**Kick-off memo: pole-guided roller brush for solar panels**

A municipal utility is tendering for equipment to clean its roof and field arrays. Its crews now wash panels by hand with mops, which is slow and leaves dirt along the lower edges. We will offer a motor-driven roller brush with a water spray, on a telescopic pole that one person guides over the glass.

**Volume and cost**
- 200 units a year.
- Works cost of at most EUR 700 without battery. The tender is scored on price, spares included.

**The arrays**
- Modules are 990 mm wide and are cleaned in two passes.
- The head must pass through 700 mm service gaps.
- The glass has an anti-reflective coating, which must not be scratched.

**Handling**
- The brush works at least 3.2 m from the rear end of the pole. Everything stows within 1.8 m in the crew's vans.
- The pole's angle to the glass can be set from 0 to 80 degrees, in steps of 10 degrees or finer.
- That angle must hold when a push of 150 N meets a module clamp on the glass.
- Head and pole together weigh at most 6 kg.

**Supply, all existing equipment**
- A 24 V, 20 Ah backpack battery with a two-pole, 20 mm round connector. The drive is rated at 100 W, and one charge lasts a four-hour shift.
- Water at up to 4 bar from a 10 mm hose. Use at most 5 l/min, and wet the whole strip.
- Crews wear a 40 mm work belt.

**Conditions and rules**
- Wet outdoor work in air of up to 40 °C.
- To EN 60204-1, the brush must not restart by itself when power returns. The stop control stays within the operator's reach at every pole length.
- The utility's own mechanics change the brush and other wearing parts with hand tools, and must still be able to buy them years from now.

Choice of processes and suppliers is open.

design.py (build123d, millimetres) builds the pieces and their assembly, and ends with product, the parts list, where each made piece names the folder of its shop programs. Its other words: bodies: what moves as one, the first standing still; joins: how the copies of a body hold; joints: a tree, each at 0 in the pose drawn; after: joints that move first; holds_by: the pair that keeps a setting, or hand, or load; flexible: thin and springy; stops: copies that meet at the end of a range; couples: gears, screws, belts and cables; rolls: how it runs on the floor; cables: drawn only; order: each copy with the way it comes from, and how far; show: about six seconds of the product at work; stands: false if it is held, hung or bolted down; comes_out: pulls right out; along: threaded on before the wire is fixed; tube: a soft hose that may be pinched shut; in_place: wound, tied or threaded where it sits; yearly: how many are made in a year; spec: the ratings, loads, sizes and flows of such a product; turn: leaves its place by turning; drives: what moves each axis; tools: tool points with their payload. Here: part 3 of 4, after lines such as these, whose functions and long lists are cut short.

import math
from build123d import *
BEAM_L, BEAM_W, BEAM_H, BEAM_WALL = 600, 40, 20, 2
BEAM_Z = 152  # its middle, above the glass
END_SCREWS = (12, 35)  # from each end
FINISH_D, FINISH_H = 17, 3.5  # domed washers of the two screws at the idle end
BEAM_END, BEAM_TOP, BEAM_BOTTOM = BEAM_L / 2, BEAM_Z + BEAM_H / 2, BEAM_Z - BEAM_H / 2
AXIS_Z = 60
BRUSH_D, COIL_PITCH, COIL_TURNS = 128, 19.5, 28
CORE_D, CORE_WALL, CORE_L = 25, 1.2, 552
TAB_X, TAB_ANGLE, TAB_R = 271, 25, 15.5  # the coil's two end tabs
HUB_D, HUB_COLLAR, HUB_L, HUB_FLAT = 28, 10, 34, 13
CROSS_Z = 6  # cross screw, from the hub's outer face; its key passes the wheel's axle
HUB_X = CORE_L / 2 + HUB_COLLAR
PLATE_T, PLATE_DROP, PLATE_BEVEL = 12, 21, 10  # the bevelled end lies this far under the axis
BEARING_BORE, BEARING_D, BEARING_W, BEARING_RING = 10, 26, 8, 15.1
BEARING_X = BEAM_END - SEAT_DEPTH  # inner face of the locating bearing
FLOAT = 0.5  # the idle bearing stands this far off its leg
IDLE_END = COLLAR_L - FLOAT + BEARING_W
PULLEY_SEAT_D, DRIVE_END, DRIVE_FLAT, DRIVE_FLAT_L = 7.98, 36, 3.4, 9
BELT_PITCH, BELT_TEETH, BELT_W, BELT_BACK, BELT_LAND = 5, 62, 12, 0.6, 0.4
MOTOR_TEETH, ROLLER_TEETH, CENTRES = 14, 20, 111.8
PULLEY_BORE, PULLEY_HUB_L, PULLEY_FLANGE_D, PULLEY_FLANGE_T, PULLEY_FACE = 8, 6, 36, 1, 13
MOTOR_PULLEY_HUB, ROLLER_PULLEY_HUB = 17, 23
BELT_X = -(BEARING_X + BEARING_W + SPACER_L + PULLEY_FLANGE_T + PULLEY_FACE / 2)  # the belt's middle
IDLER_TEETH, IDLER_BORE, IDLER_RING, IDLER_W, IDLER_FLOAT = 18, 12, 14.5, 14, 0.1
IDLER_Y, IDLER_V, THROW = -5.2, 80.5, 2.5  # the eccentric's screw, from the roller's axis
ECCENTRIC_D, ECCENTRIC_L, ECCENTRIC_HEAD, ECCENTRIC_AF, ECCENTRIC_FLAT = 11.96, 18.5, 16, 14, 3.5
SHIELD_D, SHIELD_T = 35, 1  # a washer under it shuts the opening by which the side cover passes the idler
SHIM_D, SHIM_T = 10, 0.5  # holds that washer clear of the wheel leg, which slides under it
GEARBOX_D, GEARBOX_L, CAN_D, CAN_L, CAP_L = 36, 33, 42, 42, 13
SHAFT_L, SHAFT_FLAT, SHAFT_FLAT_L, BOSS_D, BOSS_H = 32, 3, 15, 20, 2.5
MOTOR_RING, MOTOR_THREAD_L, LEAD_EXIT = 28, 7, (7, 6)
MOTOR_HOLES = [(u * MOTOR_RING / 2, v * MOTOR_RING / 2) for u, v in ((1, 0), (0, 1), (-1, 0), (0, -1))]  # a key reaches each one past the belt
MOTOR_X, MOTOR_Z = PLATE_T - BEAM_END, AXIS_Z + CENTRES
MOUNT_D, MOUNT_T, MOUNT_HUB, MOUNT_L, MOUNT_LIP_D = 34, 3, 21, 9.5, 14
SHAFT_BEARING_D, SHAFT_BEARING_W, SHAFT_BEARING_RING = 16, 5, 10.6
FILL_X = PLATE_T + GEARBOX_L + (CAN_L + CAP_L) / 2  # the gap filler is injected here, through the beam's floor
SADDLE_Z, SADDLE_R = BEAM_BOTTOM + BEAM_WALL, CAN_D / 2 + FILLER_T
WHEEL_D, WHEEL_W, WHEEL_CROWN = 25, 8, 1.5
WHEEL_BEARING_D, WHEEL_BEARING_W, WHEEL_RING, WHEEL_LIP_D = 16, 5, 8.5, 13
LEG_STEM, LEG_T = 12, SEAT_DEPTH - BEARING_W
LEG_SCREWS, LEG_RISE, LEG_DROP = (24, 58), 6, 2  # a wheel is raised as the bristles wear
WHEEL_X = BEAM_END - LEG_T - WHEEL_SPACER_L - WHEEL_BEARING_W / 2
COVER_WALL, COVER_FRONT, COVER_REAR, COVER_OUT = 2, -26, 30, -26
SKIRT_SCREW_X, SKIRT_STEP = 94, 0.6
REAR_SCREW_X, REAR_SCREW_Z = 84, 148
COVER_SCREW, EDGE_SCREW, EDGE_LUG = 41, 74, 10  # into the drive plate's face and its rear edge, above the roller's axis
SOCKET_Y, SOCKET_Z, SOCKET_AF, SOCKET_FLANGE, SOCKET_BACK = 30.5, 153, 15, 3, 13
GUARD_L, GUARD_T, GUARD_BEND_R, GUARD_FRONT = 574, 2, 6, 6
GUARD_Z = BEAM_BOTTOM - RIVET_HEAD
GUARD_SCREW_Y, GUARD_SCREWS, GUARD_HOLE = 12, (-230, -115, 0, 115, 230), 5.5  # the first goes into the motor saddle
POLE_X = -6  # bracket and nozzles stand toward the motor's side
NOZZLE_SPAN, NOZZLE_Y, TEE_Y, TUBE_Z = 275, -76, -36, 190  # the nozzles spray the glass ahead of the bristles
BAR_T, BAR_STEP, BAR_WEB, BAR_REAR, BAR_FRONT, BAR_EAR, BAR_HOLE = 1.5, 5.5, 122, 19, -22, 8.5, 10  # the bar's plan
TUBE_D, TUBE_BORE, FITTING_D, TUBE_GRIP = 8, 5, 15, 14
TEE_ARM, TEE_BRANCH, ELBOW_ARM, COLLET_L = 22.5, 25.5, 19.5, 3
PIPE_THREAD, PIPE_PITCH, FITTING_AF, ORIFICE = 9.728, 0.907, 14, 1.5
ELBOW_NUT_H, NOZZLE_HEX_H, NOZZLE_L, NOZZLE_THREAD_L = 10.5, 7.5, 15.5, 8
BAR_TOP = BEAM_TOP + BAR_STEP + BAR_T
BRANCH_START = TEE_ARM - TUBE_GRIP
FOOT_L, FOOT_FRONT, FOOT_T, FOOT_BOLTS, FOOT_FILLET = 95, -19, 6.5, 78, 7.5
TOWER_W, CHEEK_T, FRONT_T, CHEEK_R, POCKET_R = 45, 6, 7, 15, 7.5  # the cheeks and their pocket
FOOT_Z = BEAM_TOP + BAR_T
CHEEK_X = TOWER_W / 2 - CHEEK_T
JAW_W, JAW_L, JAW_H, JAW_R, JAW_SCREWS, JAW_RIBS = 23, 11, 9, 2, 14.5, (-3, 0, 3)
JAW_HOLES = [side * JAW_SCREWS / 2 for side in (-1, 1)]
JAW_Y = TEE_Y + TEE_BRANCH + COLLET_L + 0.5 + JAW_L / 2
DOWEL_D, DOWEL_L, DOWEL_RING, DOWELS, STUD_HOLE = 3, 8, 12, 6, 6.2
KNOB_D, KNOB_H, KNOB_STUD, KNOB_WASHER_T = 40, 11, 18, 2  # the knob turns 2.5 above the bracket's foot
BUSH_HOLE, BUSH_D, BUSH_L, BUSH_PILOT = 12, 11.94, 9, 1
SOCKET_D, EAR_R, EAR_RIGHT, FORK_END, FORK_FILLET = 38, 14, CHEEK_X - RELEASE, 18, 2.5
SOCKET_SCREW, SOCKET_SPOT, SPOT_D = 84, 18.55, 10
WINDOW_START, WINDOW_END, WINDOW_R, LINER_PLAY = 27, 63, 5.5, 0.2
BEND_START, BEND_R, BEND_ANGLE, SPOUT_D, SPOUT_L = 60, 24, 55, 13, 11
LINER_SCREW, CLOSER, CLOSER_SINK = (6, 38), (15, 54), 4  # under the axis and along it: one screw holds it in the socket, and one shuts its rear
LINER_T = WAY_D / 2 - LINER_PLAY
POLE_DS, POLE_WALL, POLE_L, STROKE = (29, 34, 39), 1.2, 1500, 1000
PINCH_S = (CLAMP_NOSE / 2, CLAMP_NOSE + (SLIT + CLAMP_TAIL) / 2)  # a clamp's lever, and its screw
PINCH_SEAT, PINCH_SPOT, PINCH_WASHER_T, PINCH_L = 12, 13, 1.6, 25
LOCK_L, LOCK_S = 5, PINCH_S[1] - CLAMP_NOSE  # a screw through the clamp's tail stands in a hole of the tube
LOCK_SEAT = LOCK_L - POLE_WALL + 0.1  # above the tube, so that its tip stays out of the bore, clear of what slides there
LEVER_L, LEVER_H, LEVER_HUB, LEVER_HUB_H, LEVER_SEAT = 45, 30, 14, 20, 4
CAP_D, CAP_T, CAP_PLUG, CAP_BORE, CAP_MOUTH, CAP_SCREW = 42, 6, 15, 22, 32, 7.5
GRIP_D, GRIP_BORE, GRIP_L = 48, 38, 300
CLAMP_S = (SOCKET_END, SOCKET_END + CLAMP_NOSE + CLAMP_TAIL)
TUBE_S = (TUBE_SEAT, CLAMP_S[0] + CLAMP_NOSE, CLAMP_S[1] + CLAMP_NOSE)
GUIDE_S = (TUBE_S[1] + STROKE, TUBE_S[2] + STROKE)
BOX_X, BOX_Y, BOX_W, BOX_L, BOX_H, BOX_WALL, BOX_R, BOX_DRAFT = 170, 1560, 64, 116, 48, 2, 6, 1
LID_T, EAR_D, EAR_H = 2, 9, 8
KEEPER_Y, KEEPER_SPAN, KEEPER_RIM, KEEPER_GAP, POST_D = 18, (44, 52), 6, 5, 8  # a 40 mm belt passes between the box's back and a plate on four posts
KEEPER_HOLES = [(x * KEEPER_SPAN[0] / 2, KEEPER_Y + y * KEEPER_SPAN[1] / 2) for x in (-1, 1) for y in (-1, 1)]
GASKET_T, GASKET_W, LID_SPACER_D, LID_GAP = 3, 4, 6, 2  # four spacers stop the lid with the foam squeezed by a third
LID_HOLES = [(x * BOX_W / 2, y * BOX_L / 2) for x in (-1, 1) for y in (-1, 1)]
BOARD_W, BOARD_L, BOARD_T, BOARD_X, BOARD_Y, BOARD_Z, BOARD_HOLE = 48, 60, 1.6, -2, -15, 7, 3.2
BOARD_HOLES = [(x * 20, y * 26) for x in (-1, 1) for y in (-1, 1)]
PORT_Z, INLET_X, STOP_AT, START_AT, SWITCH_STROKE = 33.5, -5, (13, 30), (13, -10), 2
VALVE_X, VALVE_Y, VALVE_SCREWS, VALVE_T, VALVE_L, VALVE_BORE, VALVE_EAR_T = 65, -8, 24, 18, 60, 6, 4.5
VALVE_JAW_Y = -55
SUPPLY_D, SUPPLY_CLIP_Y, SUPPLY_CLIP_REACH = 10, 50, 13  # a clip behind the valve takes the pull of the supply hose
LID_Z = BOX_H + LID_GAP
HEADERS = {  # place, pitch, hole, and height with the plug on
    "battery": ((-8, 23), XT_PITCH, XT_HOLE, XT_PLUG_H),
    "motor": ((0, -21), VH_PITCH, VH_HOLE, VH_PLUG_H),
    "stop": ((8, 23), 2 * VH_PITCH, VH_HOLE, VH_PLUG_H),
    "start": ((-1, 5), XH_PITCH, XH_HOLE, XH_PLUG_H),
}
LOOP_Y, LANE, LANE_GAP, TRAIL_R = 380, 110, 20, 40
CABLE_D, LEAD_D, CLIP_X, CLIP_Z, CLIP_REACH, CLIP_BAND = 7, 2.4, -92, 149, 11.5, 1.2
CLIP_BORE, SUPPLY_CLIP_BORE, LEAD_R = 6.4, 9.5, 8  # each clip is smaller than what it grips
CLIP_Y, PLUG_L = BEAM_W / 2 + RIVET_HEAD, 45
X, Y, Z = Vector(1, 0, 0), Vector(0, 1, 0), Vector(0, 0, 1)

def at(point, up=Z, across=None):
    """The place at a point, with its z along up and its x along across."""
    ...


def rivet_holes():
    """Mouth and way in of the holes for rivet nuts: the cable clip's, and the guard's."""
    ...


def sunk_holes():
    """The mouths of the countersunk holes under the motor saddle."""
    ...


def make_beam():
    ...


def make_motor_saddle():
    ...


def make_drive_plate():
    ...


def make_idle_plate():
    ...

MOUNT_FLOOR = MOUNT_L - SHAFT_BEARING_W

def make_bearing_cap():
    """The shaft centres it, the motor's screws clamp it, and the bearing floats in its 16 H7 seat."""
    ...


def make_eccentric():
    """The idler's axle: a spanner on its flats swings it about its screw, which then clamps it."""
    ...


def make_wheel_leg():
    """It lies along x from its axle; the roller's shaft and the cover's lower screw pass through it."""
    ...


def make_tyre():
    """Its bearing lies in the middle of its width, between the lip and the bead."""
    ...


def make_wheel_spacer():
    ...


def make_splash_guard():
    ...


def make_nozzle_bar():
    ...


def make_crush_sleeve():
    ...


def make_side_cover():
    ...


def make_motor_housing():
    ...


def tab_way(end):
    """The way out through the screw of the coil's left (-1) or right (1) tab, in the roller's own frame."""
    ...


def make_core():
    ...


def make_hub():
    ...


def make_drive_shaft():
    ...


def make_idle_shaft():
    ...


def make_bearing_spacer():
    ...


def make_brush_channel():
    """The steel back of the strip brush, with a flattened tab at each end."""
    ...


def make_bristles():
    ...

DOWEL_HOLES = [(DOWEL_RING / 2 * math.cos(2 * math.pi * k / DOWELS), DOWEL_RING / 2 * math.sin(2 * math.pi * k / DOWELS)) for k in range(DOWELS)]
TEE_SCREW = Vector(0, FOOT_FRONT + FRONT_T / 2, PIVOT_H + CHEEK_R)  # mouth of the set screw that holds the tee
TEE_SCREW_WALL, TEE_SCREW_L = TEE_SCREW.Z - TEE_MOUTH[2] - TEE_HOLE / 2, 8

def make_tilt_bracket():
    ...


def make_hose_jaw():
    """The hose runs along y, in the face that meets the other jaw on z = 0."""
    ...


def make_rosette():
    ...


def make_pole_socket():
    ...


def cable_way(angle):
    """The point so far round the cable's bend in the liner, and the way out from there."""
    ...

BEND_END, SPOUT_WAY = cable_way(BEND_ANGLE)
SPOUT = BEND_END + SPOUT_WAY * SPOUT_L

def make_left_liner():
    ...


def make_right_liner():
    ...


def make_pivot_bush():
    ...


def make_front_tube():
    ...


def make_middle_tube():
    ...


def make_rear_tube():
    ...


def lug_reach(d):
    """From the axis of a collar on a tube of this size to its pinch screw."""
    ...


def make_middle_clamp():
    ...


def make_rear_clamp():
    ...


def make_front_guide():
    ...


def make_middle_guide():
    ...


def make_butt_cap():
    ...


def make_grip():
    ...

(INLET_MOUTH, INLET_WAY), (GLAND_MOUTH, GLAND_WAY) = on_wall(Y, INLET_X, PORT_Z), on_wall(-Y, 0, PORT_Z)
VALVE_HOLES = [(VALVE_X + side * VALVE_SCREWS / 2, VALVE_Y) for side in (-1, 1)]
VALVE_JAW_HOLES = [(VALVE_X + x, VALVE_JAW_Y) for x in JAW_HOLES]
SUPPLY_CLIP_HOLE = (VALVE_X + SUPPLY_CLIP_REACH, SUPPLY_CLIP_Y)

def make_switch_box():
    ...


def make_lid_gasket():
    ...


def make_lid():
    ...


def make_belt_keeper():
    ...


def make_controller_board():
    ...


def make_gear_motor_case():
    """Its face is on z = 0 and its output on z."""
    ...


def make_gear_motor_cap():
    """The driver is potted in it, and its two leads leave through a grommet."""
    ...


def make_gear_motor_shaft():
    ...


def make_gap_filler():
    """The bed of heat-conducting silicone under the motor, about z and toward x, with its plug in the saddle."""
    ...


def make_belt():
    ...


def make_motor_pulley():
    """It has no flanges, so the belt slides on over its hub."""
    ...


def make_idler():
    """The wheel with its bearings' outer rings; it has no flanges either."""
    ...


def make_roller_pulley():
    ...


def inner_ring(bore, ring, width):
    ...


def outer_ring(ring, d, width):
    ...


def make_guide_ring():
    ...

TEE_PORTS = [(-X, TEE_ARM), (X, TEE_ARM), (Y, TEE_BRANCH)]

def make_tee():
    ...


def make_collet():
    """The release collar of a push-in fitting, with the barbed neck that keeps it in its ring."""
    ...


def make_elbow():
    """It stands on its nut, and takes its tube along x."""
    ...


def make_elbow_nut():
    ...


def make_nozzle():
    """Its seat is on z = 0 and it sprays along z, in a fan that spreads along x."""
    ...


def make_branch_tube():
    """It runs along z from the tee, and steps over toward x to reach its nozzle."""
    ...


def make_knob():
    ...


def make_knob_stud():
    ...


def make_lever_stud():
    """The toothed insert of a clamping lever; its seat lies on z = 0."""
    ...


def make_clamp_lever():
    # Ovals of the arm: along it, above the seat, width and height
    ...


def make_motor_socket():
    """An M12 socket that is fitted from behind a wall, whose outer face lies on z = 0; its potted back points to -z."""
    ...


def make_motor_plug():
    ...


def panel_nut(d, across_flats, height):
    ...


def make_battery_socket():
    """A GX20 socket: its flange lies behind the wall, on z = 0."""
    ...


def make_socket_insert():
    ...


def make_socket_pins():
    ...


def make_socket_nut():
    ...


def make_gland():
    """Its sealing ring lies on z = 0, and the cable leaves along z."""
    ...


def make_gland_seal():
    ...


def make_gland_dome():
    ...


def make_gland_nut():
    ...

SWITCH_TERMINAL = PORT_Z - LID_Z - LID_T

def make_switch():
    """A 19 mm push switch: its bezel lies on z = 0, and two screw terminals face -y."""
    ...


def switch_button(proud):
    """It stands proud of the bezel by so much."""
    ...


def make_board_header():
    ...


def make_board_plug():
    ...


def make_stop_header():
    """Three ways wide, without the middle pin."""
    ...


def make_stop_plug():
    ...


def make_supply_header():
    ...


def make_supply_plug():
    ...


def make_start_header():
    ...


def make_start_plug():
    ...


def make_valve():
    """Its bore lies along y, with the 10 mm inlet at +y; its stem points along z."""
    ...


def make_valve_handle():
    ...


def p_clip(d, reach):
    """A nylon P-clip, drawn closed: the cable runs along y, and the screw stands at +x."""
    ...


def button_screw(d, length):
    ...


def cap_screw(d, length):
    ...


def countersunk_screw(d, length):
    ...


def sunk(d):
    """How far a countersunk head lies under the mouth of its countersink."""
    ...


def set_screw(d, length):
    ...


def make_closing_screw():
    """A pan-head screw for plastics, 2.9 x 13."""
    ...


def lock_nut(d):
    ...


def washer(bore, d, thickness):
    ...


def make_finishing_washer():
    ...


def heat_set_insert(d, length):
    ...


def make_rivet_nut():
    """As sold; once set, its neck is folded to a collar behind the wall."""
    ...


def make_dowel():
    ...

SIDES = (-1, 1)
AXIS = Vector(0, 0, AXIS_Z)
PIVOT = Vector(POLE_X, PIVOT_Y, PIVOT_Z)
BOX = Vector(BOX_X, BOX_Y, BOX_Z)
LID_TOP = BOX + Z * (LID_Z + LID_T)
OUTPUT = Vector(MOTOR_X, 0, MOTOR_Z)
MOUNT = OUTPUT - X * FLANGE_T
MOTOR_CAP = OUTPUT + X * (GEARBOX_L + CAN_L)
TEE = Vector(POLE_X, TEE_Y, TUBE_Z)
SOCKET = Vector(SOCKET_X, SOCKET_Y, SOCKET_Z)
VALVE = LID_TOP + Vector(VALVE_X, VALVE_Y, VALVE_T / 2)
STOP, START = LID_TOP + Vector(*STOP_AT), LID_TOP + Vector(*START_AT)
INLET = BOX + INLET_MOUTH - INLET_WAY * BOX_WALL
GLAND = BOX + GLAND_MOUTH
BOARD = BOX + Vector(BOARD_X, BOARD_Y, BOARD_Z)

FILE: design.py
PLUGS = {name: BOARD + Vector(x, y, BOARD_T) for name, ((x, y), *_) in HEADERS.items()}
COVERS = Vector(-BEAM_END, 0, BEAM_TOP)
BOLTS = [POLE_X + side * FOOT_BOLTS / 2 for side in SIDES]
NOZZLES = [Vector(POLE_X + side * NOZZLE_SPAN / 2, NOZZLE_Y, BAR_TOP) for side in SIDES]
DRIVE_SCREW_AT, IDLE_SCREW_AT = [[Vector(side * (BEAM_END - s), -BEAM_W / 2, BEAM_Z) for s in END_SCREWS] for side in SIDES]
GUARD_SCREW_AT = [Vector(x, GUARD_SCREW_Y, GUARD_Z - GUARD_T) for x in GUARD_SCREWS]
BEARINGS = [(-1, BEARING_X), (1, BEARING_X - FLOAT)]
WHEELS = [Vector(side * WHEEL_X, 0, WHEEL_D / 2) for side in SIDES]
LEG_SCREW_AT = [(Vector(side * BEAM_END, 0, AXIS_Z + v), X * side) for side in SIDES for v in LEG_SCREWS]
MOTOR_HUB = Vector(BELT_X - (PULLEY_FACE + PULLEY_HUB_L) / 2, 0, MOTOR_Z)
ROLLER_HUB = Vector(MOTOR_HUB.X - PULLEY_FLANGE_T, 0, AXIS_Z)
LEVER_AT, PINCH_AT = [[PIVOT + Vector(PINCH_SEAT, s + pinch, -lug_reach(d)) for s, d in zip(CLAMP_S, POLE_DS[1:])] for pinch in PINCH_S]
LID_SCREW_AT = [BOX + Vector(x, y, BOX_H) for x, y in LID_HOLES]
BOARD_SCREW_AT = [BOARD + Vector(x, y, 0) for x, y in BOARD_HOLES]
KEEPER_SCREW_AT = [BOX + Vector(x, y, -KEEPER_GAP) for x, y in KEEPER_HOLES]
JAWS = [Vector(POLE_X, JAW_Y, TUBE_Z), LID_TOP + Vector(VALVE_X, VALVE_JAW_Y, JAW_H)]
SHIELD = Vector(-BEAM_END - SHIM_T, IDLER_Y, AXIS_Z + IDLER_V)
IDLER = SHIELD + Vector(-SHIELD_T, 0, THROW)
LINER = Plane(PIVOT + Vector(-LINER_PLAY, LINER_PLAY, 0), x_dir=X, z_dir=Y)  # it lies on the left and the rear wall of its window
CLIP_GRIP = 2 * CLIP_BAND + 0.2


def on_pole(s):
    return at(PIVOT + Y * s, Y, X)


def on_roller(side, x):
    """A place on the roller's axis, x from its middle, that faces outward."""
    return at(AXIS + X * (side * x), X * side, Z * side)


if __name__ == "__main__":
    hub, tyre = make_hub(), make_tyre()
    bearing_inner, bearing_outer = inner_ring(BEARING_BORE, BEARING_RING, BEARING_W), outer_ring(BEARING_RING, BEARING_D, BEARING_W)
    wheel_inner, wheel_outer = inner_ring(5, WHEEL_RING, WHEEL_BEARING_W), outer_ring(WHEEL_RING, WHEEL_BEARING_D, WHEEL_BEARING_W)
    leg, wheel_spacer, crush_sleeve, dowel = make_wheel_leg(), make_wheel_spacer(), make_crush_sleeve(), make_dowel()
    collet, elbow, elbow_nut, nozzle, branch = make_collet(), make_elbow(), make_elbow_nut(), make_nozzle(), make_branch_tube()
    switch, switch_nut = make_switch(), panel_nut(19, 22, 3)
    lever, lever_stud, jaw, guide_ring = make_clamp_lever(), make_lever_stud(), make_hose_jaw(), make_guide_ring()
    insert, rivet_nut, finishing_washer = heat_set_insert(3, 4), make_rivet_nut(), make_finishing_washer()
    m3x6, m3x8, m3x12, m3x25 = [button_screw(3, length) for length in (6, 8, 12, 25)]
    m4x6, m4x8, m4x10, m4x12, m4x16, m4x20, m4x35 = [button_screw(4, length) for length in (6, 8, 10, 12, 16, 20, 35)]
    m5x12, pinch_screw, sunk_m4x10, sunk_m5x16 = button_screw(5, 12), cap_screw(6, PINCH_L), countersunk_screw(4, 10), countersunk_screw(5, 16)
    cap_m4x20, cap_m5x20, cap_m5x40, lock_screw = cap_screw(4, 20), cap_screw(5, 20), cap_screw(5, 40), button_screw(4, LOCK_L)
    grub, lock_m3, lock_m5, lid_spacer = set_screw(4, 5), lock_nut(3), lock_nut(5), washer(3.2, LID_SPACER_D, LID_GAP)
    washer_m4, washer_m5, wide_m5, washer_m6 = washer(4.3, 9, 0.8), washer(5.3, 10, 1), washer(5.3, 15, 1), washer(6.4, 12, PINCH_WASHER_T)
    assembly = Compound(children=[
        Location((0, 0, BEAM_Z)) * make_beam(),  # Beam-1
        *[at(mouth + Z * BEAM_Z, -way) * rivet_nut for mouth, way in rivet_holes()],  # Rivet nut
        Location((-BEAM_END, 0, SADDLE_Z)) * make_motor_saddle(),  # Motor saddle-1

        *[at(mouth + Z * (BEAM_Z + sunk(4)), -Z) * sunk_m4x10 for mouth in sunk_holes()],  # Saddle screw
        at(AXIS - X * BEAM_END, X, Y) * make_drive_plate(),  # Drive plate-1
        at(AXIS + X * BEAM_END, -X, -Y) * make_idle_plate(),  # Idle plate-1
        *[at(p, -Y) * wide_m5 for p in DRIVE_SCREW_AT],  # End washer
        *[at(p - Y, -Y) * m5x12 for p in DRIVE_SCREW_AT],  # End screw
        *[at(p, -Y) * finishing_washer for p in IDLE_SCREW_AT],  # Finishing washer
        *[at(p - Y * (FINISH_H - sunk(5)), -Y) * sunk_m5x16 for p in IDLE_SCREW_AT],  # Sunk end screw
        Location(COVERS) * make_side_cover(),  # Side cover-1
        at((COVER_OUT - BEAM_END, 0, AXIS_Z + COVER_SCREW), -X) * m4x35,  # Cover screw-1
        Location(COVERS) * make_motor_housing(),  # Motor housing-1
        at((SKIRT_SCREW_X - BEAM_END, COVER_FRONT + SKIRT_STEP, BEAM_Z), -Y) * m4x12,  # Short black screw-1
        at((REAR_SCREW_X - BEAM_END, COVER_REAR, REAR_SCREW_Z), Y) * m4x20,  # Housing screw-1
        at((PLATE_T / 2 - BEAM_END, COVER_REAR, AXIS_Z + EDGE_SCREW), Y) * m4x20,  # Housing screw-2
        Location((0, 0, GUARD_Z)) * make_splash_guard(),  # Splash guard-1
        Location(GUARD_SCREW_AT[0] + Z * GUARD_T) * washer_m5,  # Guard spacer-1
        *[at(p, -Z) * washer_m4 for p in GUARD_SCREW_AT],  # Black washer
        at(GUARD_SCREW_AT[0] - Z * 0.8, -Z) * m4x12,  # Short black screw-2
        *[at(p - Z * 0.8, -Z) * m4x16 for p in GUARD_SCREW_AT[1:]],  # Black screw
        at((CLIP_X, CLIP_Y, CLIP_Z + CLIP_REACH), Y, -Z) * p_clip(CLIP_BORE, CLIP_REACH),  # Cable clip-1
        at((CLIP_X, CLIP_Y + CLIP_GRIP, CLIP_Z), Y) * m4x16,  # Black screw-5

        Location(AXIS) * make_core(),  # Core-1
        Location(AXIS) * make_brush_channel(),  # Brush channel-1
        Location(AXIS) * make_bristles(),  # Bristles-1
        *[at(AXIS + X * (side * HUB_X), X * -side, Z * side) * hub for side in SIDES],  # Hub
        *[at(AXIS + X * (side * TAB_X) + tab_way(side) * TAB_R, tab_way(side)) * m4x10 for side in SIDES],  # Coil screw
        *[at(AXIS + X * (side * (HUB_X - CROSS_Z)) + Z * (side * HUB_FLAT), Z * side) * cap_m4x20 for side in SIDES],  # Cross screw
        on_roller(-1, HUB_X) * make_drive_shaft(),  # Drive shaft-1
        on_roller(1, HUB_X) * make_idle_shaft(),  # Idle shaft-1
        *[on_roller(side, x) * bearing_inner for side, x in BEARINGS],  # Bearing inner ring
        *[on_roller(side, x) * bearing_outer for side, x in BEARINGS],  # Bearing outer ring
        on_roller(-1, BEARING_X + BEARING_W) * make_bearing_spacer(),  # Bearing spacer-1
        on_roller(1, HUB_X + IDLE_END) * washer(6.4, 12, 1.6),  # Shaft washer-1
        on_roller(1, HUB_X + IDLE_END + 1.6) * cap_screw(6, 10),  # Shaft screw-1

        at(OUTPUT, -X, Y) * make_gear_motor_case(),  # Gear motor-1
        at(MOTOR_CAP, X, Y) * make_gear_motor_cap(),  # Motor end cap-1
        at(OUTPUT, -X, Z) * make_gear_motor_shaft(),  # Motor shaft-1
        at((FILL_X - BEAM_END, 0, MOTOR_Z), X, -Z) * make_gap_filler(),  # Gap filler-1
        at(MOUNT, -X, Y) * make_bearing_cap(),  # Bearing cap-1
        at(MOUNT - X * MOUNT_FLOOR, -X) * inner_ring(PULLEY_BORE, SHAFT_BEARING_RING, SHAFT_BEARING_W),  # Cap inner ring-1
        at(MOUNT - X * MOUNT_FLOOR, -X) * outer_ring(SHAFT_BEARING_RING, SHAFT_BEARING_D, SHAFT_BEARING_W),  # Cap outer ring-1
        *[at(MOUNT + Vector(-MOUNT_T, u, v), -X) * m3x12 for u, v in MOTOR_HOLES],  # Motor screw
        at(MOTOR_HUB - X * (PULLEY_HUB_L / 2), X, Z) * make_motor_pulley(),  # Motor pulley-1
        at(ROLLER_HUB - X * (PULLEY_HUB_L / 2), X, -Z) * make_roller_pulley(),  # Roller pulley-1
        at(MOTOR_HUB + Z * (SHAFT_FLAT + 5), Z) * grub,  # Set screw-1
        at(MOTOR_HUB - Y * (PULLEY_SEAT_D / 2 + 5), -Y) * grub,  # Set screw-2
        at(ROLLER_HUB - Z * (DRIVE_FLAT + 5), -Z) * grub,  # Set screw-3
        at(ROLLER_HUB + Y * (PULLEY_SEAT_D / 2 + 5), Y) * grub,  # Set screw-4
        at((BELT_X + BELT_W / 2, 0, MOTOR_Z), -X, -Z) * make_belt(),  # Belt-1
        at(SHIELD, X) * washer(5, SHIM_D, SHIM_T),  # Idler shim-1
        at(SHIELD, -X) * washer(5.3, SHIELD_D, SHIELD_T),  # Idler washer-1
        at(IDLER, -X, -Y) * make_eccentric(),  # Eccentric-1
        at(IDLER, -X) * inner_ring(IDLER_BORE, IDLER_RING, IDLER_W),  # Idler inner ring-1
        at((BELT_X + PULLEY_FACE / 2, IDLER.Y, IDLER.Z), -X, -Z) * make_idler(),  # Idler-1
        at(SHIELD - X * (SHIELD_T + ECCENTRIC_L), -X) * button_screw(5, 30),  # Idler screw-1

        *[at((side * (BEAM_END - LEG_T), 0, WHEEL_D / 2), X * side, Z) * leg for side in SIDES],  # Wheel leg
        *[at(p, way) * washer_m4 for p, way in LEG_SCREW_AT],  # Leg washer
        *[at(p + way * 0.8, way) * m4x12 for p, way in LEG_SCREW_AT],  # Leg screw
        *[at(p, X * -side) * tyre for side, p in zip(SIDES, WHEELS)],  # Tyre
        *[at(p - X * (side * WHEEL_BEARING_W / 2), X * side) * wheel_outer for side, p in zip(SIDES, WHEELS)],  # Wheel outer ring
        *[at(p - X * (side * WHEEL_BEARING_W / 2), X * side) * wheel_inner for side, p in zip(SIDES, WHEELS)],  # Wheel inner ring
        *[at(p + X * (side * WHEEL_BEARING_W / 2), X * side) * wheel_spacer for side, p in zip(SIDES, WHEELS)],  # Wheel spacer
        *[at(p - X * (side * WHEEL_BEARING_W / 2), X * -side) * cap_m5x20 for side, p in zip(SIDES, WHEELS)],  # Axle screw
        *[at((side * BEAM_END, 0, WHEEL_D / 2), X * side) * lock_m5 for side in SIDES],  # Axle nut

        *[Location((x, 0, BEAM_BOTTOM + BEAM_WALL)) * crush_sleeve for x in BOLTS],  # Crush sleeve
        Location((POLE_X, 0, BEAM_TOP)) * make_nozzle_bar(),  # Nozzle bar-1
        Location((POLE_X, 0, FOOT_Z)) * make_tilt_bracket(),  # Tilt bracket-1
        *[Location((x, 0, FOOT_Z + FOOT_T)) * washer_m5 for x in BOLTS],  # Bracket washer
        *[at((x, 0, BEAM_BOTTOM), -Z) * washer_m5 for x in BOLTS],  # Bracket washer
        *[Location((x, 0, FOOT_Z + FOOT_T + 1)) * cap_m5x40 for x in BOLTS],  # Bracket bolt
        *[at((x, 0, BEAM_BOTTOM - 1), -Z) * lock_m5 for x in BOLTS],  # Bracket nut
        at(PIVOT - X * CHEEK_X, X, Y) * make_rosette(),  # Rosette-1
        *[at(PIVOT + Vector(-TOWER_W / 2, y, z), X) * dowel for y, z in DOWEL_HOLES],  # Rosette dowel
        at(PIVOT - X * (TOWER_W / 2), -X) * washer(6.6, 22, KNOB_WASHER_T),  # Knob washer-1
        at(PIVOT - X * (TOWER_W / 2 + KNOB_WASHER_T), -X) * make_knob(),  # Tilt knob-1
        at(PIVOT - X * (TOWER_W / 2 + KNOB_WASHER_T), -X) * make_knob_stud(),  # Knob stud-1

        Location(TEE) * make_tee(),  # Tee-1
        Location((POLE_X, TEE_SCREW.Y, TUBE_Z + FITTING_D / 2 + TEE_SCREW_L)) * set_screw(3, TEE_SCREW_L),  # Tee screw-1
        *[at(TEE + way * reach, -way) * guide_ring for way, reach in TEE_PORTS],  # Tee ring
        *[at(TEE + way * reach, way) * collet for way, reach in TEE_PORTS],  # Tee collar
        *[at(TEE + X * (side * BRANCH_START), X * side, -Y) * branch for side in SIDES],  # Branch tube
        *[at(p + Z * ELBOW_NUT_H, Z, X * -side) * elbow for side, p in zip(SIDES, NOZZLES)],  # Elbow
        *[at((p.X - side * ELBOW_ARM, NOZZLE_Y, TUBE_Z), X * side) * guide_ring for side, p in zip(SIDES, NOZZLES)],  # Elbow ring
        *[at((p.X - side * ELBOW_ARM, NOZZLE_Y, TUBE_Z), X * -side) * collet for side, p in zip(SIDES, NOZZLES)],  # Elbow collar
        *[Location(p) * elbow_nut for p in NOZZLES],  # Elbow nut
        *[at(p - Z * BAR_T, -Z, X) * nozzle for p in NOZZLES],  # Nozzle

        at(SOCKET, X, Z) * make_motor_socket(),  # Motor socket-1
        at(SOCKET, X, Z) * panel_nut(12, SOCKET_AF, 3),  # Motor socket nut-1
        at(SOCKET, X, Z) * make_motor_plug(),  # Motor plug-1

        on_pole(0) * make_pole_socket(),  # Pole socket-1
        at(PIVOT + X * (EAR_RIGHT - BUSH_PILOT), X) * make_pivot_bush(),  # Pivot bush-1
        at(PIVOT + X * (EAR_RIGHT - BUSH_PILOT + BUSH_L - sunk(5)), X) * sunk_m5x16,  # Pivot screw-1
        *[at(PIVOT + Vector(side * SOCKET_SPOT, SOCKET_SCREW, 0), X * side) * m4x6 for side in SIDES],  # Socket screw
        LINER.location * make_left_liner(),  # Left liner-1
        LINER.location * make_right_liner(),  # Right liner-1
        LINER.location * at((LINER_T - CLOSER_SINK, *CLOSER), X) * make_closing_screw(),  # Closing screw-1
        LINER.location * at((LINER_T, LINER_SCREW[0], LINER_SCREW[1] - LINER_PLAY), X) * button_screw(4, 25),  # Liner screw-1
        on_pole(TUBE_S[0]) * make_front_tube(),  # Front tube-1
        on_pole(TUBE_S[1]) * make_middle_tube(),  # Middle tube-1
        on_pole(TUBE_S[2]) * make_rear_tube(),  # Rear tube-1
        on_pole(GUIDE_S[0]) * make_front_guide(),  # Front guide-1
        on_pole(GUIDE_S[1]) * make_middle_guide(),  # Middle guide-1
        on_pole(CLAMP_S[0]) * make_middle_clamp(),  # Middle clamp-1
        on_pole(CLAMP_S[1]) * make_rear_clamp(),  # Rear clamp-1
        *[Location(PIVOT + Vector(0, s + LOCK_S, d / 2 + LOCK_SEAT)) * lock_screw for s, d in zip(TUBE_S[1:], POLE_DS[1:])],  # Lock screw
        *[at(p, X) * washer_m6 for p in LEVER_AT + PINCH_AT],  # Pinch washer
        *[at(p + X * PINCH_WASHER_T, X) * pinch_screw for p in PINCH_AT],  # Pinch screw
        *[at(p + X * PINCH_WASHER_T, X) * lever_stud for p in LEVER_AT],  # Lever stud
        *[at(p + X * PINCH_WASHER_T, X, Y * side) * lever for side, p in zip(SIDES, LEVER_AT)],  # Clamp lever
        on_pole(POLE_L - CAP_T - CAP_PLUG - GRIP_L) * make_grip(),  # Grip-1
        on_pole(POLE_L - CAP_T) * make_butt_cap(),  # Butt cap-1
        Location(PIVOT + Vector(0, POLE_L - CAP_T - CAP_SCREW, POLE_DS[2] / 2)) * m4x8,  # Cap screw-1

        Location(BOX) * make_switch_box(),  # Switch box-1
        *[Location(p) * insert for p in LID_SCREW_AT + BOARD_SCREW_AT],  # Insert
        *[at(p, -Z) * insert for p in KEEPER_SCREW_AT],  # Insert
        Location(BOX - Z * (KEEPER_GAP + LID_T)) * make_belt_keeper(),  # Belt keeper-1
        *[at(p - Z * LID_T, -Z) * m3x6 for p in KEEPER_SCREW_AT],  # Keeper screw
        Location(BOARD) * make_controller_board(),  # Controller board-1
        *[Location(p + Z * BOARD_T) * m3x6 for p in BOARD_SCREW_AT],  # Board screw
        Location(PLUGS["motor"]) * make_board_header(),  # Board header-1
        Location(PLUGS["motor"]) * make_board_plug(),  # Board plug-1
        Location(PLUGS["battery"]) * make_supply_header(),  # Supply header-1
        Location(PLUGS["battery"]) * make_supply_plug(),  # Supply plug-1
        Location(PLUGS["stop"]) * make_stop_header(),  # Stop header-1
        Location(PLUGS["stop"]) * make_stop_plug(),  # Stop plug-1
        Location(PLUGS["start"]) * make_start_header(),  # Start header-1
        Location(PLUGS["start"]) * make_start_plug(),  # Start plug-1
        at(INLET, INLET_WAY, X) * make_battery_socket(),  # Battery socket-1
        at(INLET, INLET_WAY, X) * make_socket_insert(),  # Battery socket insert-1
        at(INLET, INLET_WAY, X) * make_socket_pins(),  # Battery socket pins-1
        at(INLET, INLET_WAY, X) * make_socket_nut(),  # Battery socket nut-1
        at(GLAND, GLAND_WAY, X) * make_gland(),  # Gland-1
        at(GLAND, GLAND_WAY, X) * make_gland_seal(),  # Gland seal-1
        at(GLAND, GLAND_WAY, X) * make_gland_dome(),  # Gland dome-1
        at(GLAND, GLAND_WAY, X) * make_gland_nut(),  # Gland nut-1
        Location(BOX + Z * BOX_H) * make_lid_gasket(),  # Lid gasket-1
        *[Location(p) * lid_spacer for p in LID_SCREW_AT],  # Lid spacer
        Location(BOX + Z * LID_Z) * make_lid(),  # Lid-1
        *[Location(p + Z * (LID_GAP + LID_T)) * m3x8 for p in LID_SCREW_AT],  # Lid screw
        at(STOP, Z, -X) * switch,  # Stop switch-1
        Location(STOP) * switch_button(SWITCH_STROKE),  # Stop button-1
        at(STOP - Z * LID_T, -Z, Y) * switch_nut,  # Stop switch nut-1
        Location(START) * switch,  # Start switch-1
        Location(START) * switch_button(0),  # Start button-1
        at(START - Z * LID_T, -Z, Y) * switch_nut,  # Start switch nut-1
        Location(VALVE) * make_valve(),  # Valve-1
        Location(VALVE) * make_valve_handle(),  # Valve handle-1
        *[Location(LID_TOP + Vector(x, y, VALVE_EAR_T)) * m3x12 for x, y in VALVE_HOLES],  # Valve screw
        *[at(LID_TOP + Vector(x, y, -LID_T), -Z) * lock_m3 for x, y in VALVE_HOLES],  # Valve nut
        Location(LID_TOP + Vector(VALVE_X, SUPPLY_CLIP_Y)) * p_clip(SUPPLY_CLIP_BORE, SUPPLY_CLIP_REACH),  # Hose clip-1
        Location(LID_TOP + Vector(*SUPPLY_CLIP_HOLE, CLIP_GRIP)) * m4x12,  # Short black screw-3
        at(LID_TOP + Vector(*SUPPLY_CLIP_HOLE, -LID_T), -Z) * lock_nut(4),  # Hose clip nut-1
        *[at(p, way, X) * jaw for p in JAWS for way in (-Z, Z)],  # Hose jaw
        *[Location(p + Vector(x, 0, JAW_H)) * m3x25 for p in JAWS for x in JAW_HOLES],  # Jaw screw
        *[at(LID_TOP + Vector(x, y, -LID_T), -Z) * lock_m3 for x, y in VALVE_JAW_HOLES],  # Jaw nut
    ])


# ---------------------------------------------------------------- product

def copies(name, *numbers):
    return [f"{name}-{n}" for n in numbers or (1,)]


def every(name, count):
    return copies(name, *range(1, count + 1))


def put(names, way=None, travel=30):
    return {"put": names, "from": way, "travel": travel} if way else {"put": names}


def made(name, material, finish):
    return {name: {"folder": name.lower().replace(" ", "_"), "material": material, "finish": finish}}


def stainless(size):
    return {"bought": size, "material": "stainless steel 304", "finish": "stainless steel"}


def unit(bought, material, finish, grams, *threads):
    return {"bought": bought, "material": material, "finish": finish, "grams": grams, **({"threads": list(threads)} if threads else {})}


def thread(male, d, pitch, start, end):
    return {"male": male, "d": d, "pitch": pitch, "from": Vector(start), "to": Vector(end)}


def set_screw_threads(hub):
    return [thread(False, 4, 0.7, way * (PULLEY_BORE / 2) + Z * (PULLEY_HUB_L / 2), way * (hub / 2) + Z * (PULLEY_HUB_L / 2)) for way in (X, Y)]


def cable(d, finish, *through):
    return {"d": d, "finish": finish, "through": [list(point) for point in through]}


def bent(radius, *corners):
    """The points and headings of a line that runs from corner to corner and takes each on this radius."""
    ways = [(b - a).normalized() for a, b in zip(corners, corners[1:])]
    points = [(corners[0], ways[0])]
    for corner, a, b in zip(corners[1:], ways, ways[1:]):
        half = math.radians(a.get_angle(b)) / 2
        run, cut = radius * math.tan(half), radius / math.cos(half) - radius
        points += [(corner - a * run, a), (corner + (b - a).normalized() * cut, (a + b).normalized()), (corner + b * run, b)]
    return [*points, (corners[-1], ways[-1])]


def on(body, points):
    return [(body, *point) for point in points]


def trailing(side, rise, end, d, free):
    """Out of the butt, down to the floor, and to and fro to the switch box: what the pole takes in, and what stays free at full reach."""
    butt, shift, floor = PIVOT + Vector(0, POLE_L, rise), side * LANE_GAP / 2, d / 2
    lanes = [BOX_X - 3 * LANE + shift, BOX_X - 2 * LANE - shift, BOX_X - LANE + shift, end.X]
    behind = butt.Y + 2 * TRAIL_R - shift

    def laid(turn):
        plan = [(0, behind), (0, LOOP_Y + shift), (1, LOOP_Y + shift), (1, turn), (2, turn), (2, LOOP_Y + shift), (3, LOOP_Y + shift), (3, end.Y - 4 * TRAIL_R)]
        return bent(TRAIL_R, butt, Vector(butt.X, behind, butt.Z), *[Vector(lanes[k], y, floor) for k, y in plan], end - Y * TRAIL_R, end)

    longest = [point for point, _ in laid(butt.Y)]
    spare = sum((b - a).length for a, b in zip(longest, longest[1:])) - 2 * STROKE - free
    points = laid(butt.Y - spare / 2)
    return [*on("rear pole", points[:4]), *on("head", points[4:])]


def lead(finish, points, d=LEAD_D):
    return cable(d, finish, *on("head", points))


def plug_pin(name, side):
    _, pitch, _, height = HEADERS[name]
    return PLUGS[name] + Vector(side * pitch / 2, 0, height)


def motor_lead(side):
    """Over 130 long, and stowed in a loop behind the motor: the socket goes into the housing while that is held beside the beam."""
    start, end = MOTOR_CAP + Vector(CAP_L + 2, *LEAD_EXIT), SOCKET - X * SOCKET_BACK
    apart = side * (LEAD_D / 2 + 0.2)
    loop = [(12 + apart, 0, apart), (12 + apart, -25 - apart, 15 + apart), (17 + apart, -25 - apart, -7 - apart), (17 + apart, 17 + apart, -7 - apart),
            (-6, 17 + apart, -7)]
    return bent(LEAD_R, start + Z * apart, *[start + corner for corner in loop], Vector(start.X - 6, end.Y - 4 + apart, end.Z), end + Y * apart)


def start_lead(side):
    """This and the stop switch's leads are over 110 long, so they are plugged in, and the fuse is changed, with the lid laid beside the box."""
    start, end = START + Vector(side * 4, -6, SWITCH_TERMINAL), plug_pin("start", -side)
    far, left, high = -44 - 2 * side, -23 - 2 * side, 42 - 2 * side
    return bent(LEAD_R, start, Vector(start.X, BOX.Y + far, start.Z), BOX + (left, far, 46), Vector(BOX.X + left, end.Y, BOX.Z + high),
                Vector(end.X, end.Y, BOX.Z + high), end)


def stop_lead(side):
    start, end = STOP + Vector(side * 4, 6, SWITCH_TERMINAL), plug_pin("stop", -side)
    far, low, right, high = BOX.Y + 52, BOX.Z + 8, BOX.X + 26.5 + 1.4 * side, BOX.Z + 42 + 2 * side
    return bent(LEAD_R, start, Vector(start.X, far, start.Z), Vector(start.X, far, low), Vector(right, end.Y + 10, low), Vector(right, end.Y, high),
                Vector(end.X, end.Y, high), end)


# A motor of 42 mm, as this power asks: 0.085 N m at 8000 rpm. At the rated load 96 W go in and 58 W come out; the rest passes through the bed (0.1 K/W),
# the saddle and the drive plate into the beam. The motor then stands 16 K over the air with the beam wet, and about 50 K with it dry
MOTOR = ("brushless DC gear motor 42 mm, closed, IP65, with built-in driver (soft start, 7 A limit, latching stall and 65 C cut-out), "
         "36 mm planetary gearbox 13.7:1, 24 V 100 W, 584 rpm, 0.95 N m")
ROLLER_BEARING, WHEEL_BEARING, SHAFT_BEARING = [f"sealed ball bearing {size}, stainless" for size in ("6000-2RS, 10 x 26 x 8", "625-2RS, 5 x 16 x 5", "688-2RS, 8 x 16 x 5")]
IDLER_NAME = f"timing idler pulley T5, {IDLER_TEETH} teeth, {BELT_W} mm belt, no flanges, on two sealed stainless ball bearings, bore {IDLER_BORE}"
LEVER = f"adjustable clamping lever M6 x {PINCH_L}, lever {LEVER_L} mm, zinc with a stainless stud"
BRUSH = f"coil strip brush {CORE_D} x {BRUSH_D} x 550, left hand, nylon 0.2 in a stainless channel"
TEE_NAME, ELBOW_NAME = "push-in tee, 8 mm tube, 10 bar", "push-in elbow G1/8 female, 8 mm tube, 10 bar"
KNOB = f"star knob {KNOB_D}, low, M6x{KNOB_STUD} stud"
STOP_NAME, START_NAME = "push switch 19 mm, short body, latching, 36 V 15 A, IP67", "panel push button 19 mm, momentary, flush, 5 A, IP67"
VALVE_NAME = "push-in ball valve, 10 mm to 8 mm tube, 10 bar"
M12_SOCKET, GX20 = "M12 power panel socket, rear mounting, T-coded, 63 V 12 A, IP67", "GX aviation connector, 20 mm panel socket, 2 pins, 250 V, 10 A"
GLAND_NAME = "cable gland M12 x 1.5, cable 3.5 to 7 mm, nylon, IP68"
INLET_PARTS, GLAND_PARTS = ["Battery socket-1", "Battery socket insert-1", "Battery socket pins-1"], ["Gland-1", "Gland seal-1", "Gland dome-1"]
BOARD_HEADERS, BOARD_PLUGS = [[f"{which} {half}-1" for which in ("Board", "Supply", "Stop", "Start")] for half in ("header", "plug")]
BLACK_PAINT, BLACK_PLASTIC = "#23262e paint", "#23262e plastic"
LEADS = list(zip(SIDES, ("red plastic", "black plastic")))
BELT_RATIO = ROLLER_TEETH / MOTOR_TEETH
CLIP_AT = Vector(CLIP_X, CLIP_Y + CLIP_BAND + CLIP_BORE / 2, CLIP_Z + CLIP_REACH)
# Between the clip and the liner the cable hangs in a loop of 140, which bends on 23 or more through the whole tilt
TILT_LOOP = [(CLIP_AT + point, Vector(way).normalized()) for point, way in (
    ((5, 0, 0), X), ((29, 8, -10), (0.6, 0.5, -0.6)), ((41, 24, -30), (0.6, 0.5, -0.6)), ((65, 33, -37), (1, 0.2, 0.2)), ((85, 36, -19), (0.3, 0.1, 0.9)))]
IN_LINER = [(SPOUT, SPOUT_WAY), *[cable_way(angle) for angle in (BEND_ANGLE, BEND_ANGLE / 2, 0)]]

product = {
    "name": "Pole-guided roller brush for solar panels",
    "yearly": 200,
    "pieces": {
        **made("Beam", "aluminium 6063-T6", BLACK_PAINT),
        **made("Drive plate", "aluminium 6061-T6", "aluminium"),
        **made("Idle plate", "aluminium 6061-T6", "aluminium"),
        **made("Side cover", "ASA", BLACK_PLASTIC),
        **made("Motor housing", "ASA", BLACK_PLASTIC),
        **made("Splash guard", "PC", "#3d3a36 plastic"),
        **made("Core", "stainless steel 304", "stainless steel"),
        **made("Hub", "aluminium 6061-T6", "aluminium"),
        **made("Drive shaft", "stainless steel 303", "stainless steel"),
        **made("Idle shaft", "stainless steel 303", "stainless steel"),
        **made("Bearing spacer", "stainless steel 303", "stainless steel"),
        **made("Wheel leg", "stainless spring steel 301", "stainless steel"),
        **made("Tyre", "acetal (POM)", "#8f8a66 plastic"),
        **made("Wheel spacer", "stainless steel 303", "stainless steel"),
        **made("Crush sleeve", "stainless steel 303", "stainless steel"),
        **made("Nozzle bar", "stainless steel 304", BLACK_PAINT),
        **made("Tilt bracket", "aluminium 6061-T6", BLACK_PAINT),

        **made("Rosette", "stainless steel 303", "stainless steel"),
        **made("Pole socket", "aluminium 6061-T6", "black anodised"),
        **made("Pivot bush", "stainless steel 303", "stainless steel"),
        **made("Front tube", "aluminium 6061-T6", "aluminium"),
        **made("Middle tube", "aluminium 6061-T6", "aluminium"),
        **made("Rear tube", "aluminium 6061-T6", "aluminium"),
        **made("Front guide", "PA12", BLACK_PLASTIC),
        **made("Middle guide", "PA12", BLACK_PLASTIC),
        **made("Middle clamp", "aluminium 6061-T6", "black anodised"),
        **made("Rear clamp", "aluminium 6061-T6", "black anodised"),
        **made("Butt cap", "acetal (POM)", BLACK_PLASTIC),
        **made("Switch box", "ABS", BLACK_PLASTIC),
        **made("Lid", "aluminium 5052-H32", "black anodised"),
        **made("Lid gasket", "foam", "black rubber"),
        **made("Controller board", "FR4", "green"),
        **made("Motor saddle", "aluminium 6061-T6", "aluminium"),
        **made("Bearing cap", "aluminium 6061-T6", "aluminium"),
        **made("Eccentric", "stainless steel 303", "stainless steel"),
        **made("Left liner", "PA12", BLACK_PLASTIC),
        **made("Right liner", "PA12", BLACK_PLASTIC),
        **made("Hose jaw", "PA12", BLACK_PLASTIC),
        **made("Belt keeper", "aluminium 5052-H32", "black anodised"),
        "Brush channel": unit(BRUSH, "stainless steel 304", "blackened steel", 115),
        "Bristles": {**unit(BRUSH, "PA6", "#121214 plastic", 290), "flexible": True},
        "Gear motor": unit(MOTOR, "steel", "nickel", 430, *[thread(False, 3, 0.5, (u, v, 0), (u, v, -MOTOR_THREAD_L)) for u, v in MOTOR_HOLES]),
        "Motor end cap": unit(MOTOR, "aluminium 6061", "#8c1420 paint", 40),
        "Motor shaft": unit(MOTOR, "stainless steel 420", "stainless steel", 16),
        "Gap filler": unit("thermal gap filler, two-part silicone, 3 W/mK", "silicone", "grey rubber", 2.8),
        "Motor pulley": unit(f"timing pulley T5, 14 teeth, {BELT_W} mm belt, bore 8, no flanges", "aluminium 6061", "aluminium", 11.7, *set_screw_threads(MOTOR_PULLEY_HUB)),
        "Roller pulley": unit(f"timing pulley T5, 20 teeth, {BELT_W} mm belt, bore 8", "aluminium 6061", "aluminium", 32.6, *set_screw_threads(ROLLER_PULLEY_HUB)),
        "Idler": unit(IDLER_NAME, "aluminium 6061", "aluminium", 15),
        "Idler inner ring": unit(IDLER_NAME, "stainless steel 420", "stainless steel", 5.5),
        "Idler washer": unit(f"penny washer M5, 5.3 x {SHIELD_D} x {SHIELD_T}", "stainless steel 304", "stainless steel", 7.4),
        "Idler shim": unit(f"shim ring 5 x {SHIM_D} x {SHIM_T}, stainless, DIN 988", "stainless steel 304", "stainless steel", 0.23),
        "Belt": {**unit(f"timing belt T5, {BELT_W} wide, endless, 310 long, 62 teeth", "rubber", "black rubber", 8.4), "flexible": True},
        "Bearing inner ring": unit(ROLLER_BEARING, "stainless steel 420", "stainless steel", 6),
        "Bearing outer ring": unit(ROLLER_BEARING, "stainless steel 420", "stainless steel", 13),
        "Wheel inner ring": unit(WHEEL_BEARING, "stainless steel 420", "stainless steel", 1.4),
        "Wheel outer ring": unit(WHEEL_BEARING, "stainless steel 420", "stainless steel", 3.6),
        "Cap inner ring": unit(SHAFT_BEARING, "stainless steel 420", "stainless steel", 1.3),
        "Cap outer ring": unit(SHAFT_BEARING, "stainless steel 420", "stainless steel", 2.7),
        "Tee": unit(TEE_NAME, "PBT-GF30", BLACK_PLASTIC, 12),
        "Tee ring": unit(TEE_NAME, "brass", "nickel", 1),
        "Tee collar": unit(TEE_NAME, "acetal (POM)", "#3f6fd8 plastic", 0.5),
        "Elbow": unit(ELBOW_NAME, "PBT-GF30", BLACK_PLASTIC, 6),
        "Elbow ring": unit(ELBOW_NAME, "brass", "nickel", 1),
        "Elbow collar": unit(ELBOW_NAME, "acetal (POM)", "dark grey plastic", 0.5),
        "Elbow nut": unit(ELBOW_NAME, "brass", "nickel", 9, thread(False, PIPE_THREAD, PIPE_PITCH, (0, 0, 0), Z * NOZZLE_THREAD_L)),
        "Nozzle": unit("flat-fan nozzle G1/8, 110 degrees, 1.8 l/min at 3 bar", "stainless steel 303", "stainless steel", 18, thread(True, PIPE_THREAD, PIPE_PITCH, (0, 0, 0), Z * -NOZZLE_THREAD_L)),
        "Branch tube": {**unit("polyurethane tube 8 x 5, 10 bar", "TPU", "#18181b plastic", 4.9), "tube": TUBE_D},
        "Tilt knob": unit(KNOB, "PA6-GF30", BLACK_PLASTIC, 11),
        "Knob stud": unit(KNOB, "stainless steel 304", "stainless steel", 7, thread(True, 6, 1, (0, 0, 0), Z * -KNOB_STUD)),
        "Knob washer": unit("extra large washer ISO 7094 M6, 6.6 x 22 x 2", "stainless steel 304", "stainless steel", 5.5),
        "Lever stud": unit(LEVER, "stainless steel 303", "stainless steel", 10.9, thread(True, 6, 1, (0, 0, 0), Z * -PINCH_L)),
        "Clamp lever": unit(LEVER, "zinc die casting", "black powder coat", 28),
        "Grip": unit("foam grip sleeve 38 x 48 x 300", "foam", "black rubber", 35),
        "Cable clip": {**unit(f"nylon P-clip {CLIP_BORE} mm, 10 wide, M4, black", "PA6", "black plastic", 0.7), "flexible": True},
        "Hose clip": {**unit(f"nylon P-clip {SUPPLY_CLIP_BORE} mm, 10 wide, M4, black", "PA6", "black plastic", 0.9), "flexible": True},
        "Motor socket": unit(M12_SOCKET, "brass", "nickel", 14, thread(True, 12, 1, Z * -COVER_WALL, Z * 12)),
        "Motor socket nut": unit(M12_SOCKET, "brass", "nickel", 2, thread(False, 12, 1, (0, 0, 0), Z * 3)),
        "Motor plug": unit("M12 power cable plug, T-coded, 63 V 12 A, IP67", "TPU", "black plastic", 18, thread(False, 12, 1, Z * 5, Z * 12)),
        "Battery socket": unit(GX20, "zinc alloy, nickel plated", "nickel", 14.9, thread(True, 20, 1, (0, 0, 0), Z * 13)),
        "Battery socket insert": unit(GX20, "phenolic", "black plastic", 2.4),
        "Battery socket pins": unit(GX20, "brass, silver plated", "brass", 1.54),
        "Battery socket nut": unit(GX20, "brass, nickel plated", "nickel", 2.4, thread(False, 20, 1, Z * 2, Z * 4)),
        "Gland": unit(GLAND_NAME, "PA6", "black plastic", 2, thread(True, 12, 1.5, Z, Z * -7)),
        "Gland seal": unit(GLAND_NAME, "rubber", "black rubber", 0.6),
        "Gland dome": unit(GLAND_NAME, "PA6", "black plastic", 1.3),
        "Gland nut": unit(GLAND_NAME, "PA6", "black plastic", 1, thread(False, 12, 1.5, Z * -2, Z * -7)),
        **{name: piece for which, switch_name, colour in (("Stop", STOP_NAME, "#c0281e plastic"), ("Start", START_NAME, "#1e8c3c plastic")) for name, piece in {
            f"{which} switch": unit(switch_name, "stainless steel 304", "stainless steel", 20, thread(True, 19, 1, (0, 0, 0), Z * -14)),
            f"{which} button": unit(switch_name, "PC", colour, 2),
            f"{which} switch nut": unit(switch_name, "brass", "nickel", 3, thread(False, 19, 1, (0, 0, 0), Z * 3))}.items()},
        "Board header": unit("JST VH header, 2 pins, 250 V 10 A", "PA6", "white plastic", 0.6),
        "Board plug": unit("JST VH plug, 2 poles, 250 V 10 A", "PA6", "white plastic", 0.8),
        "Supply header": unit("Amass XT30 header XT30UPB-M, 2 pins, 500 V 15 A", "PA6", "yellow plastic", 0.9),
        "Supply plug": unit("Amass XT30 plug XT30U-F, 2 poles, 500 V 15 A", "PA6", "yellow plastic", 1),
        "Stop header": unit("JST VH header B2P3-VH, 2 pins at 7.92, 250 V 10 A", "PA6", "white plastic", 0.7),
        "Stop plug": unit("JST VH plug VHR-3N, 2 poles in its outer ways, 250 V 10 A", "PA6", "white plastic", 1.1),
        "Start header": unit("JST XH header B2B-XH-A, 2 pins, 250 V 3 A", "PA6", "white plastic", 0.25),
        "Start plug": unit("JST XH plug XHP-2, 2 poles, 250 V 3 A", "PA6", "white plastic", 0.25),
        "Valve": unit(VALVE_NAME, "PBT-GF30", BLACK_PLASTIC, 24),
        "Valve handle": unit(VALVE_NAME, "acetal (POM)", "#3f6fd8 plastic", 5),
        "End washer": unit("large or penny washer ISO7093 M5, 15 x 1", "stainless steel 304", "stainless steel", 1.2),
        "Finishing washer": unit("domed finishing washer for a countersunk M5, 17 x 3.5", "stainless steel 303", "stainless steel", 3.8),
        **{name: {**stainless(size), "finish": "blackened steel"} for name, size in {
            "Black screw": "ISO7380 M4x16", "Short black screw": "ISO7380 M4x12", "Saddle screw": "ISO10642 M4x10", "Black washer": "ISO7089 M4"}.items()},
        "Rivet nut": unit("blind rivet nut M4, flat head, sheet 0.5-3, steel", "zinc steel", "zinc steel", 1.38, thread(False, 4, 0.7, Z * -5.5, Z * -10)),
        "Lid spacer": unit("round spacer M3 x 2, bore 3.2, outside 6, nylon", "PA6", "white plastic", 0.05),
        "Insert": {"bought": "INSERT M3x4"},
        **{name: stainless(size) for name, size in {
            "End screw": "ISO7380 M5x12", "Sunk end screw": "ISO10642 M5x16", "Cover screw": "ISO7380 M4x35", "Housing screw": "ISO7380 M4x20",
            "Cap screw": "ISO7380 M4x8", "Tee screw": "ISO4026 M3x8", "Coil screw": "ISO7380 M4x10", "Guard spacer": "ISO7089 M5",
            "Cross screw": "ISO4762 M4x20", "Shaft washer": "ISO7089 M6", "Shaft screw": "ISO4762 M6x10", "Motor screw": "ISO7380 M3x12",
            "Set screw": "ISO4026 M4x5", "Leg washer": "ISO7089 M4", "Leg screw": "ISO7380 M4x12", "Axle screw": "ISO4762 M5x20",
            "Axle nut": "ISO7040 M5", "Bracket washer": "ISO7089 M5", "Bracket bolt": "ISO4762 M5x40", "Bracket nut": "ISO7040 M5",
            "Rosette dowel": "ISO2338 3x8", "Pivot screw": "ISO10642 M5x16", "Socket screw": "ISO7380 M4x6", "Pinch screw": "ISO4762 M6x25",
            "Board screw": "ISO7380 M3x6", "Lid screw": "ISO7380 M3x8", "Valve screw": "ISO7380 M3x12", "Valve nut": "ISO10511 M3",
            "Hose clip nut": "ISO10511 M4", "Pinch washer": "ISO7089 M6", "Lock screw": "ISO7380 M4x5", "Idler screw": "ISO7380 M5x30",
            "Liner screw": "ISO7380 M4x25", "Closing screw": "TAPPING 2.9x13", "Jaw screw": "ISO7380 M3x25", "Jaw nut": "ISO10511 M3",
            "Keeper screw": "ISO7380 M3x6"}.items()},
    },
    "bodies": {
        "head": ["Beam-1"],
        "roller": ["Core-1", "Brush channel-1", "Bristles-1", *every("Hub", 2), *every("Coil screw", 2), *every("Cross screw", 2),
                   "Drive shaft-1", "Idle shaft-1", *every("Bearing inner ring", 2), "Bearing spacer-1", "Shaft washer-1", "Shaft screw-1",
                   "Roller pulley-1", *copies("Set screw", 3, 4)],
        "motor output": ["Motor shaft-1", "Cap inner ring-1", "Motor pulley-1", *copies("Set screw", 1, 2)],
        "idler": ["Idler-1"],
        "left wheel": ["Tyre-1", "Wheel outer ring-1"],
        "right wheel": ["Tyre-2", "Wheel outer ring-2"],
        "front pole": ["Pole socket-1", "Pivot bush-1", "Pivot screw-1", *every("Socket screw", 2), "Front tube-1", "Front guide-1",
                       "Left liner-1", "Right liner-1", "Closing screw-1", "Liner screw-1"],
        "knob": ["Tilt knob-1", "Knob stud-1"],
        "middle pole": ["Middle tube-1", "Middle guide-1", "Middle clamp-1", "Clamp lever-1", "Lever stud-1", "Pinch screw-1",
                        "Lock screw-1", *copies("Pinch washer", 1, 3)],
        "rear pole": ["Rear tube-1", "Rear clamp-1", "Clamp lever-2", "Lever stud-2", "Pinch screw-2", "Lock screw-2",
                      *copies("Pinch washer", 2, 4), "Grip-1", "Butt cap-1", "Cap screw-1"],
        "button": ["Stop button-1"],
        "start button": ["Start button-1"],
        "valve handle": ["Valve handle-1"],
    },
    # The screws of the head and the pole carry a nylon locking patch, but for those in lock nuts and those set by hand;
    # the bearings' seats and the levers' studs are greased, the nozzles' threads are sealed with PTFE tape, the battery socket's flange is bedded in sealant,
    # the saddle's underside and the gearbox's face carry heat paste, and the controller board is varnished. None of this is drawn
    "joins": [
        *[[name, "Beam-1", "crimp"] for name in every("Rivet nut", len(rivet_holes()))],
        ["Gap filler-1", "Motor saddle-1", "glue"],
        ["Cap inner ring-1", "Motor shaft-1", "glue"],
        ["Bearing inner ring-1", "Drive shaft-1", "press"],
        ["Bearing inner ring-2", "Idle shaft-1", "press"],
        *[[f"Wheel outer ring-{n}", f"Tyre-{n}", how] for n in (1, 2) for how in ("press", "snap")],
        *[[pin, piece, how] for pin in every("Rosette dowel", DOWELS) for piece, how in (("Tilt bracket-1", "press"), ("Rosette-1", "glue"))],
        *[[ring, "Tee-1", "press"] for ring in every("Tee ring", 3)],
        *[[f"Elbow ring-{n}", f"Elbow-{n}", "press"] for n in (1, 2)],
        # A toothed collet grips each tube, and an O-ring seals it
        *[[f"Branch tube-{n}", piece, "press"] for n in (1, 2) for piece in ("Tee-1", f"Elbow-{n}")],
        ["Front guide-1", "Front tube-1", "glue"],
        ["Middle guide-1", "Middle tube-1", "glue"],
        ["Middle clamp-1", "Middle tube-1", "clamp"],
        ["Rear clamp-1", "Rear tube-1", "clamp"],
        ["Grip-1", "Rear tube-1", "press"],
        # The inserts are knurled, and melted in
        *[[name, "Switch box-1", "press"] for name in every("Insert", 12)],
        ["Battery socket insert-1", "Battery socket-1", "press"],
        *[[name, "Controller board-1", "solder"] for name in BOARD_HEADERS],
        # The JST plugs also latch on their headers' walls
        *[[*pair, "press"] for pair in zip(BOARD_PLUGS, BOARD_HEADERS)],
    ],
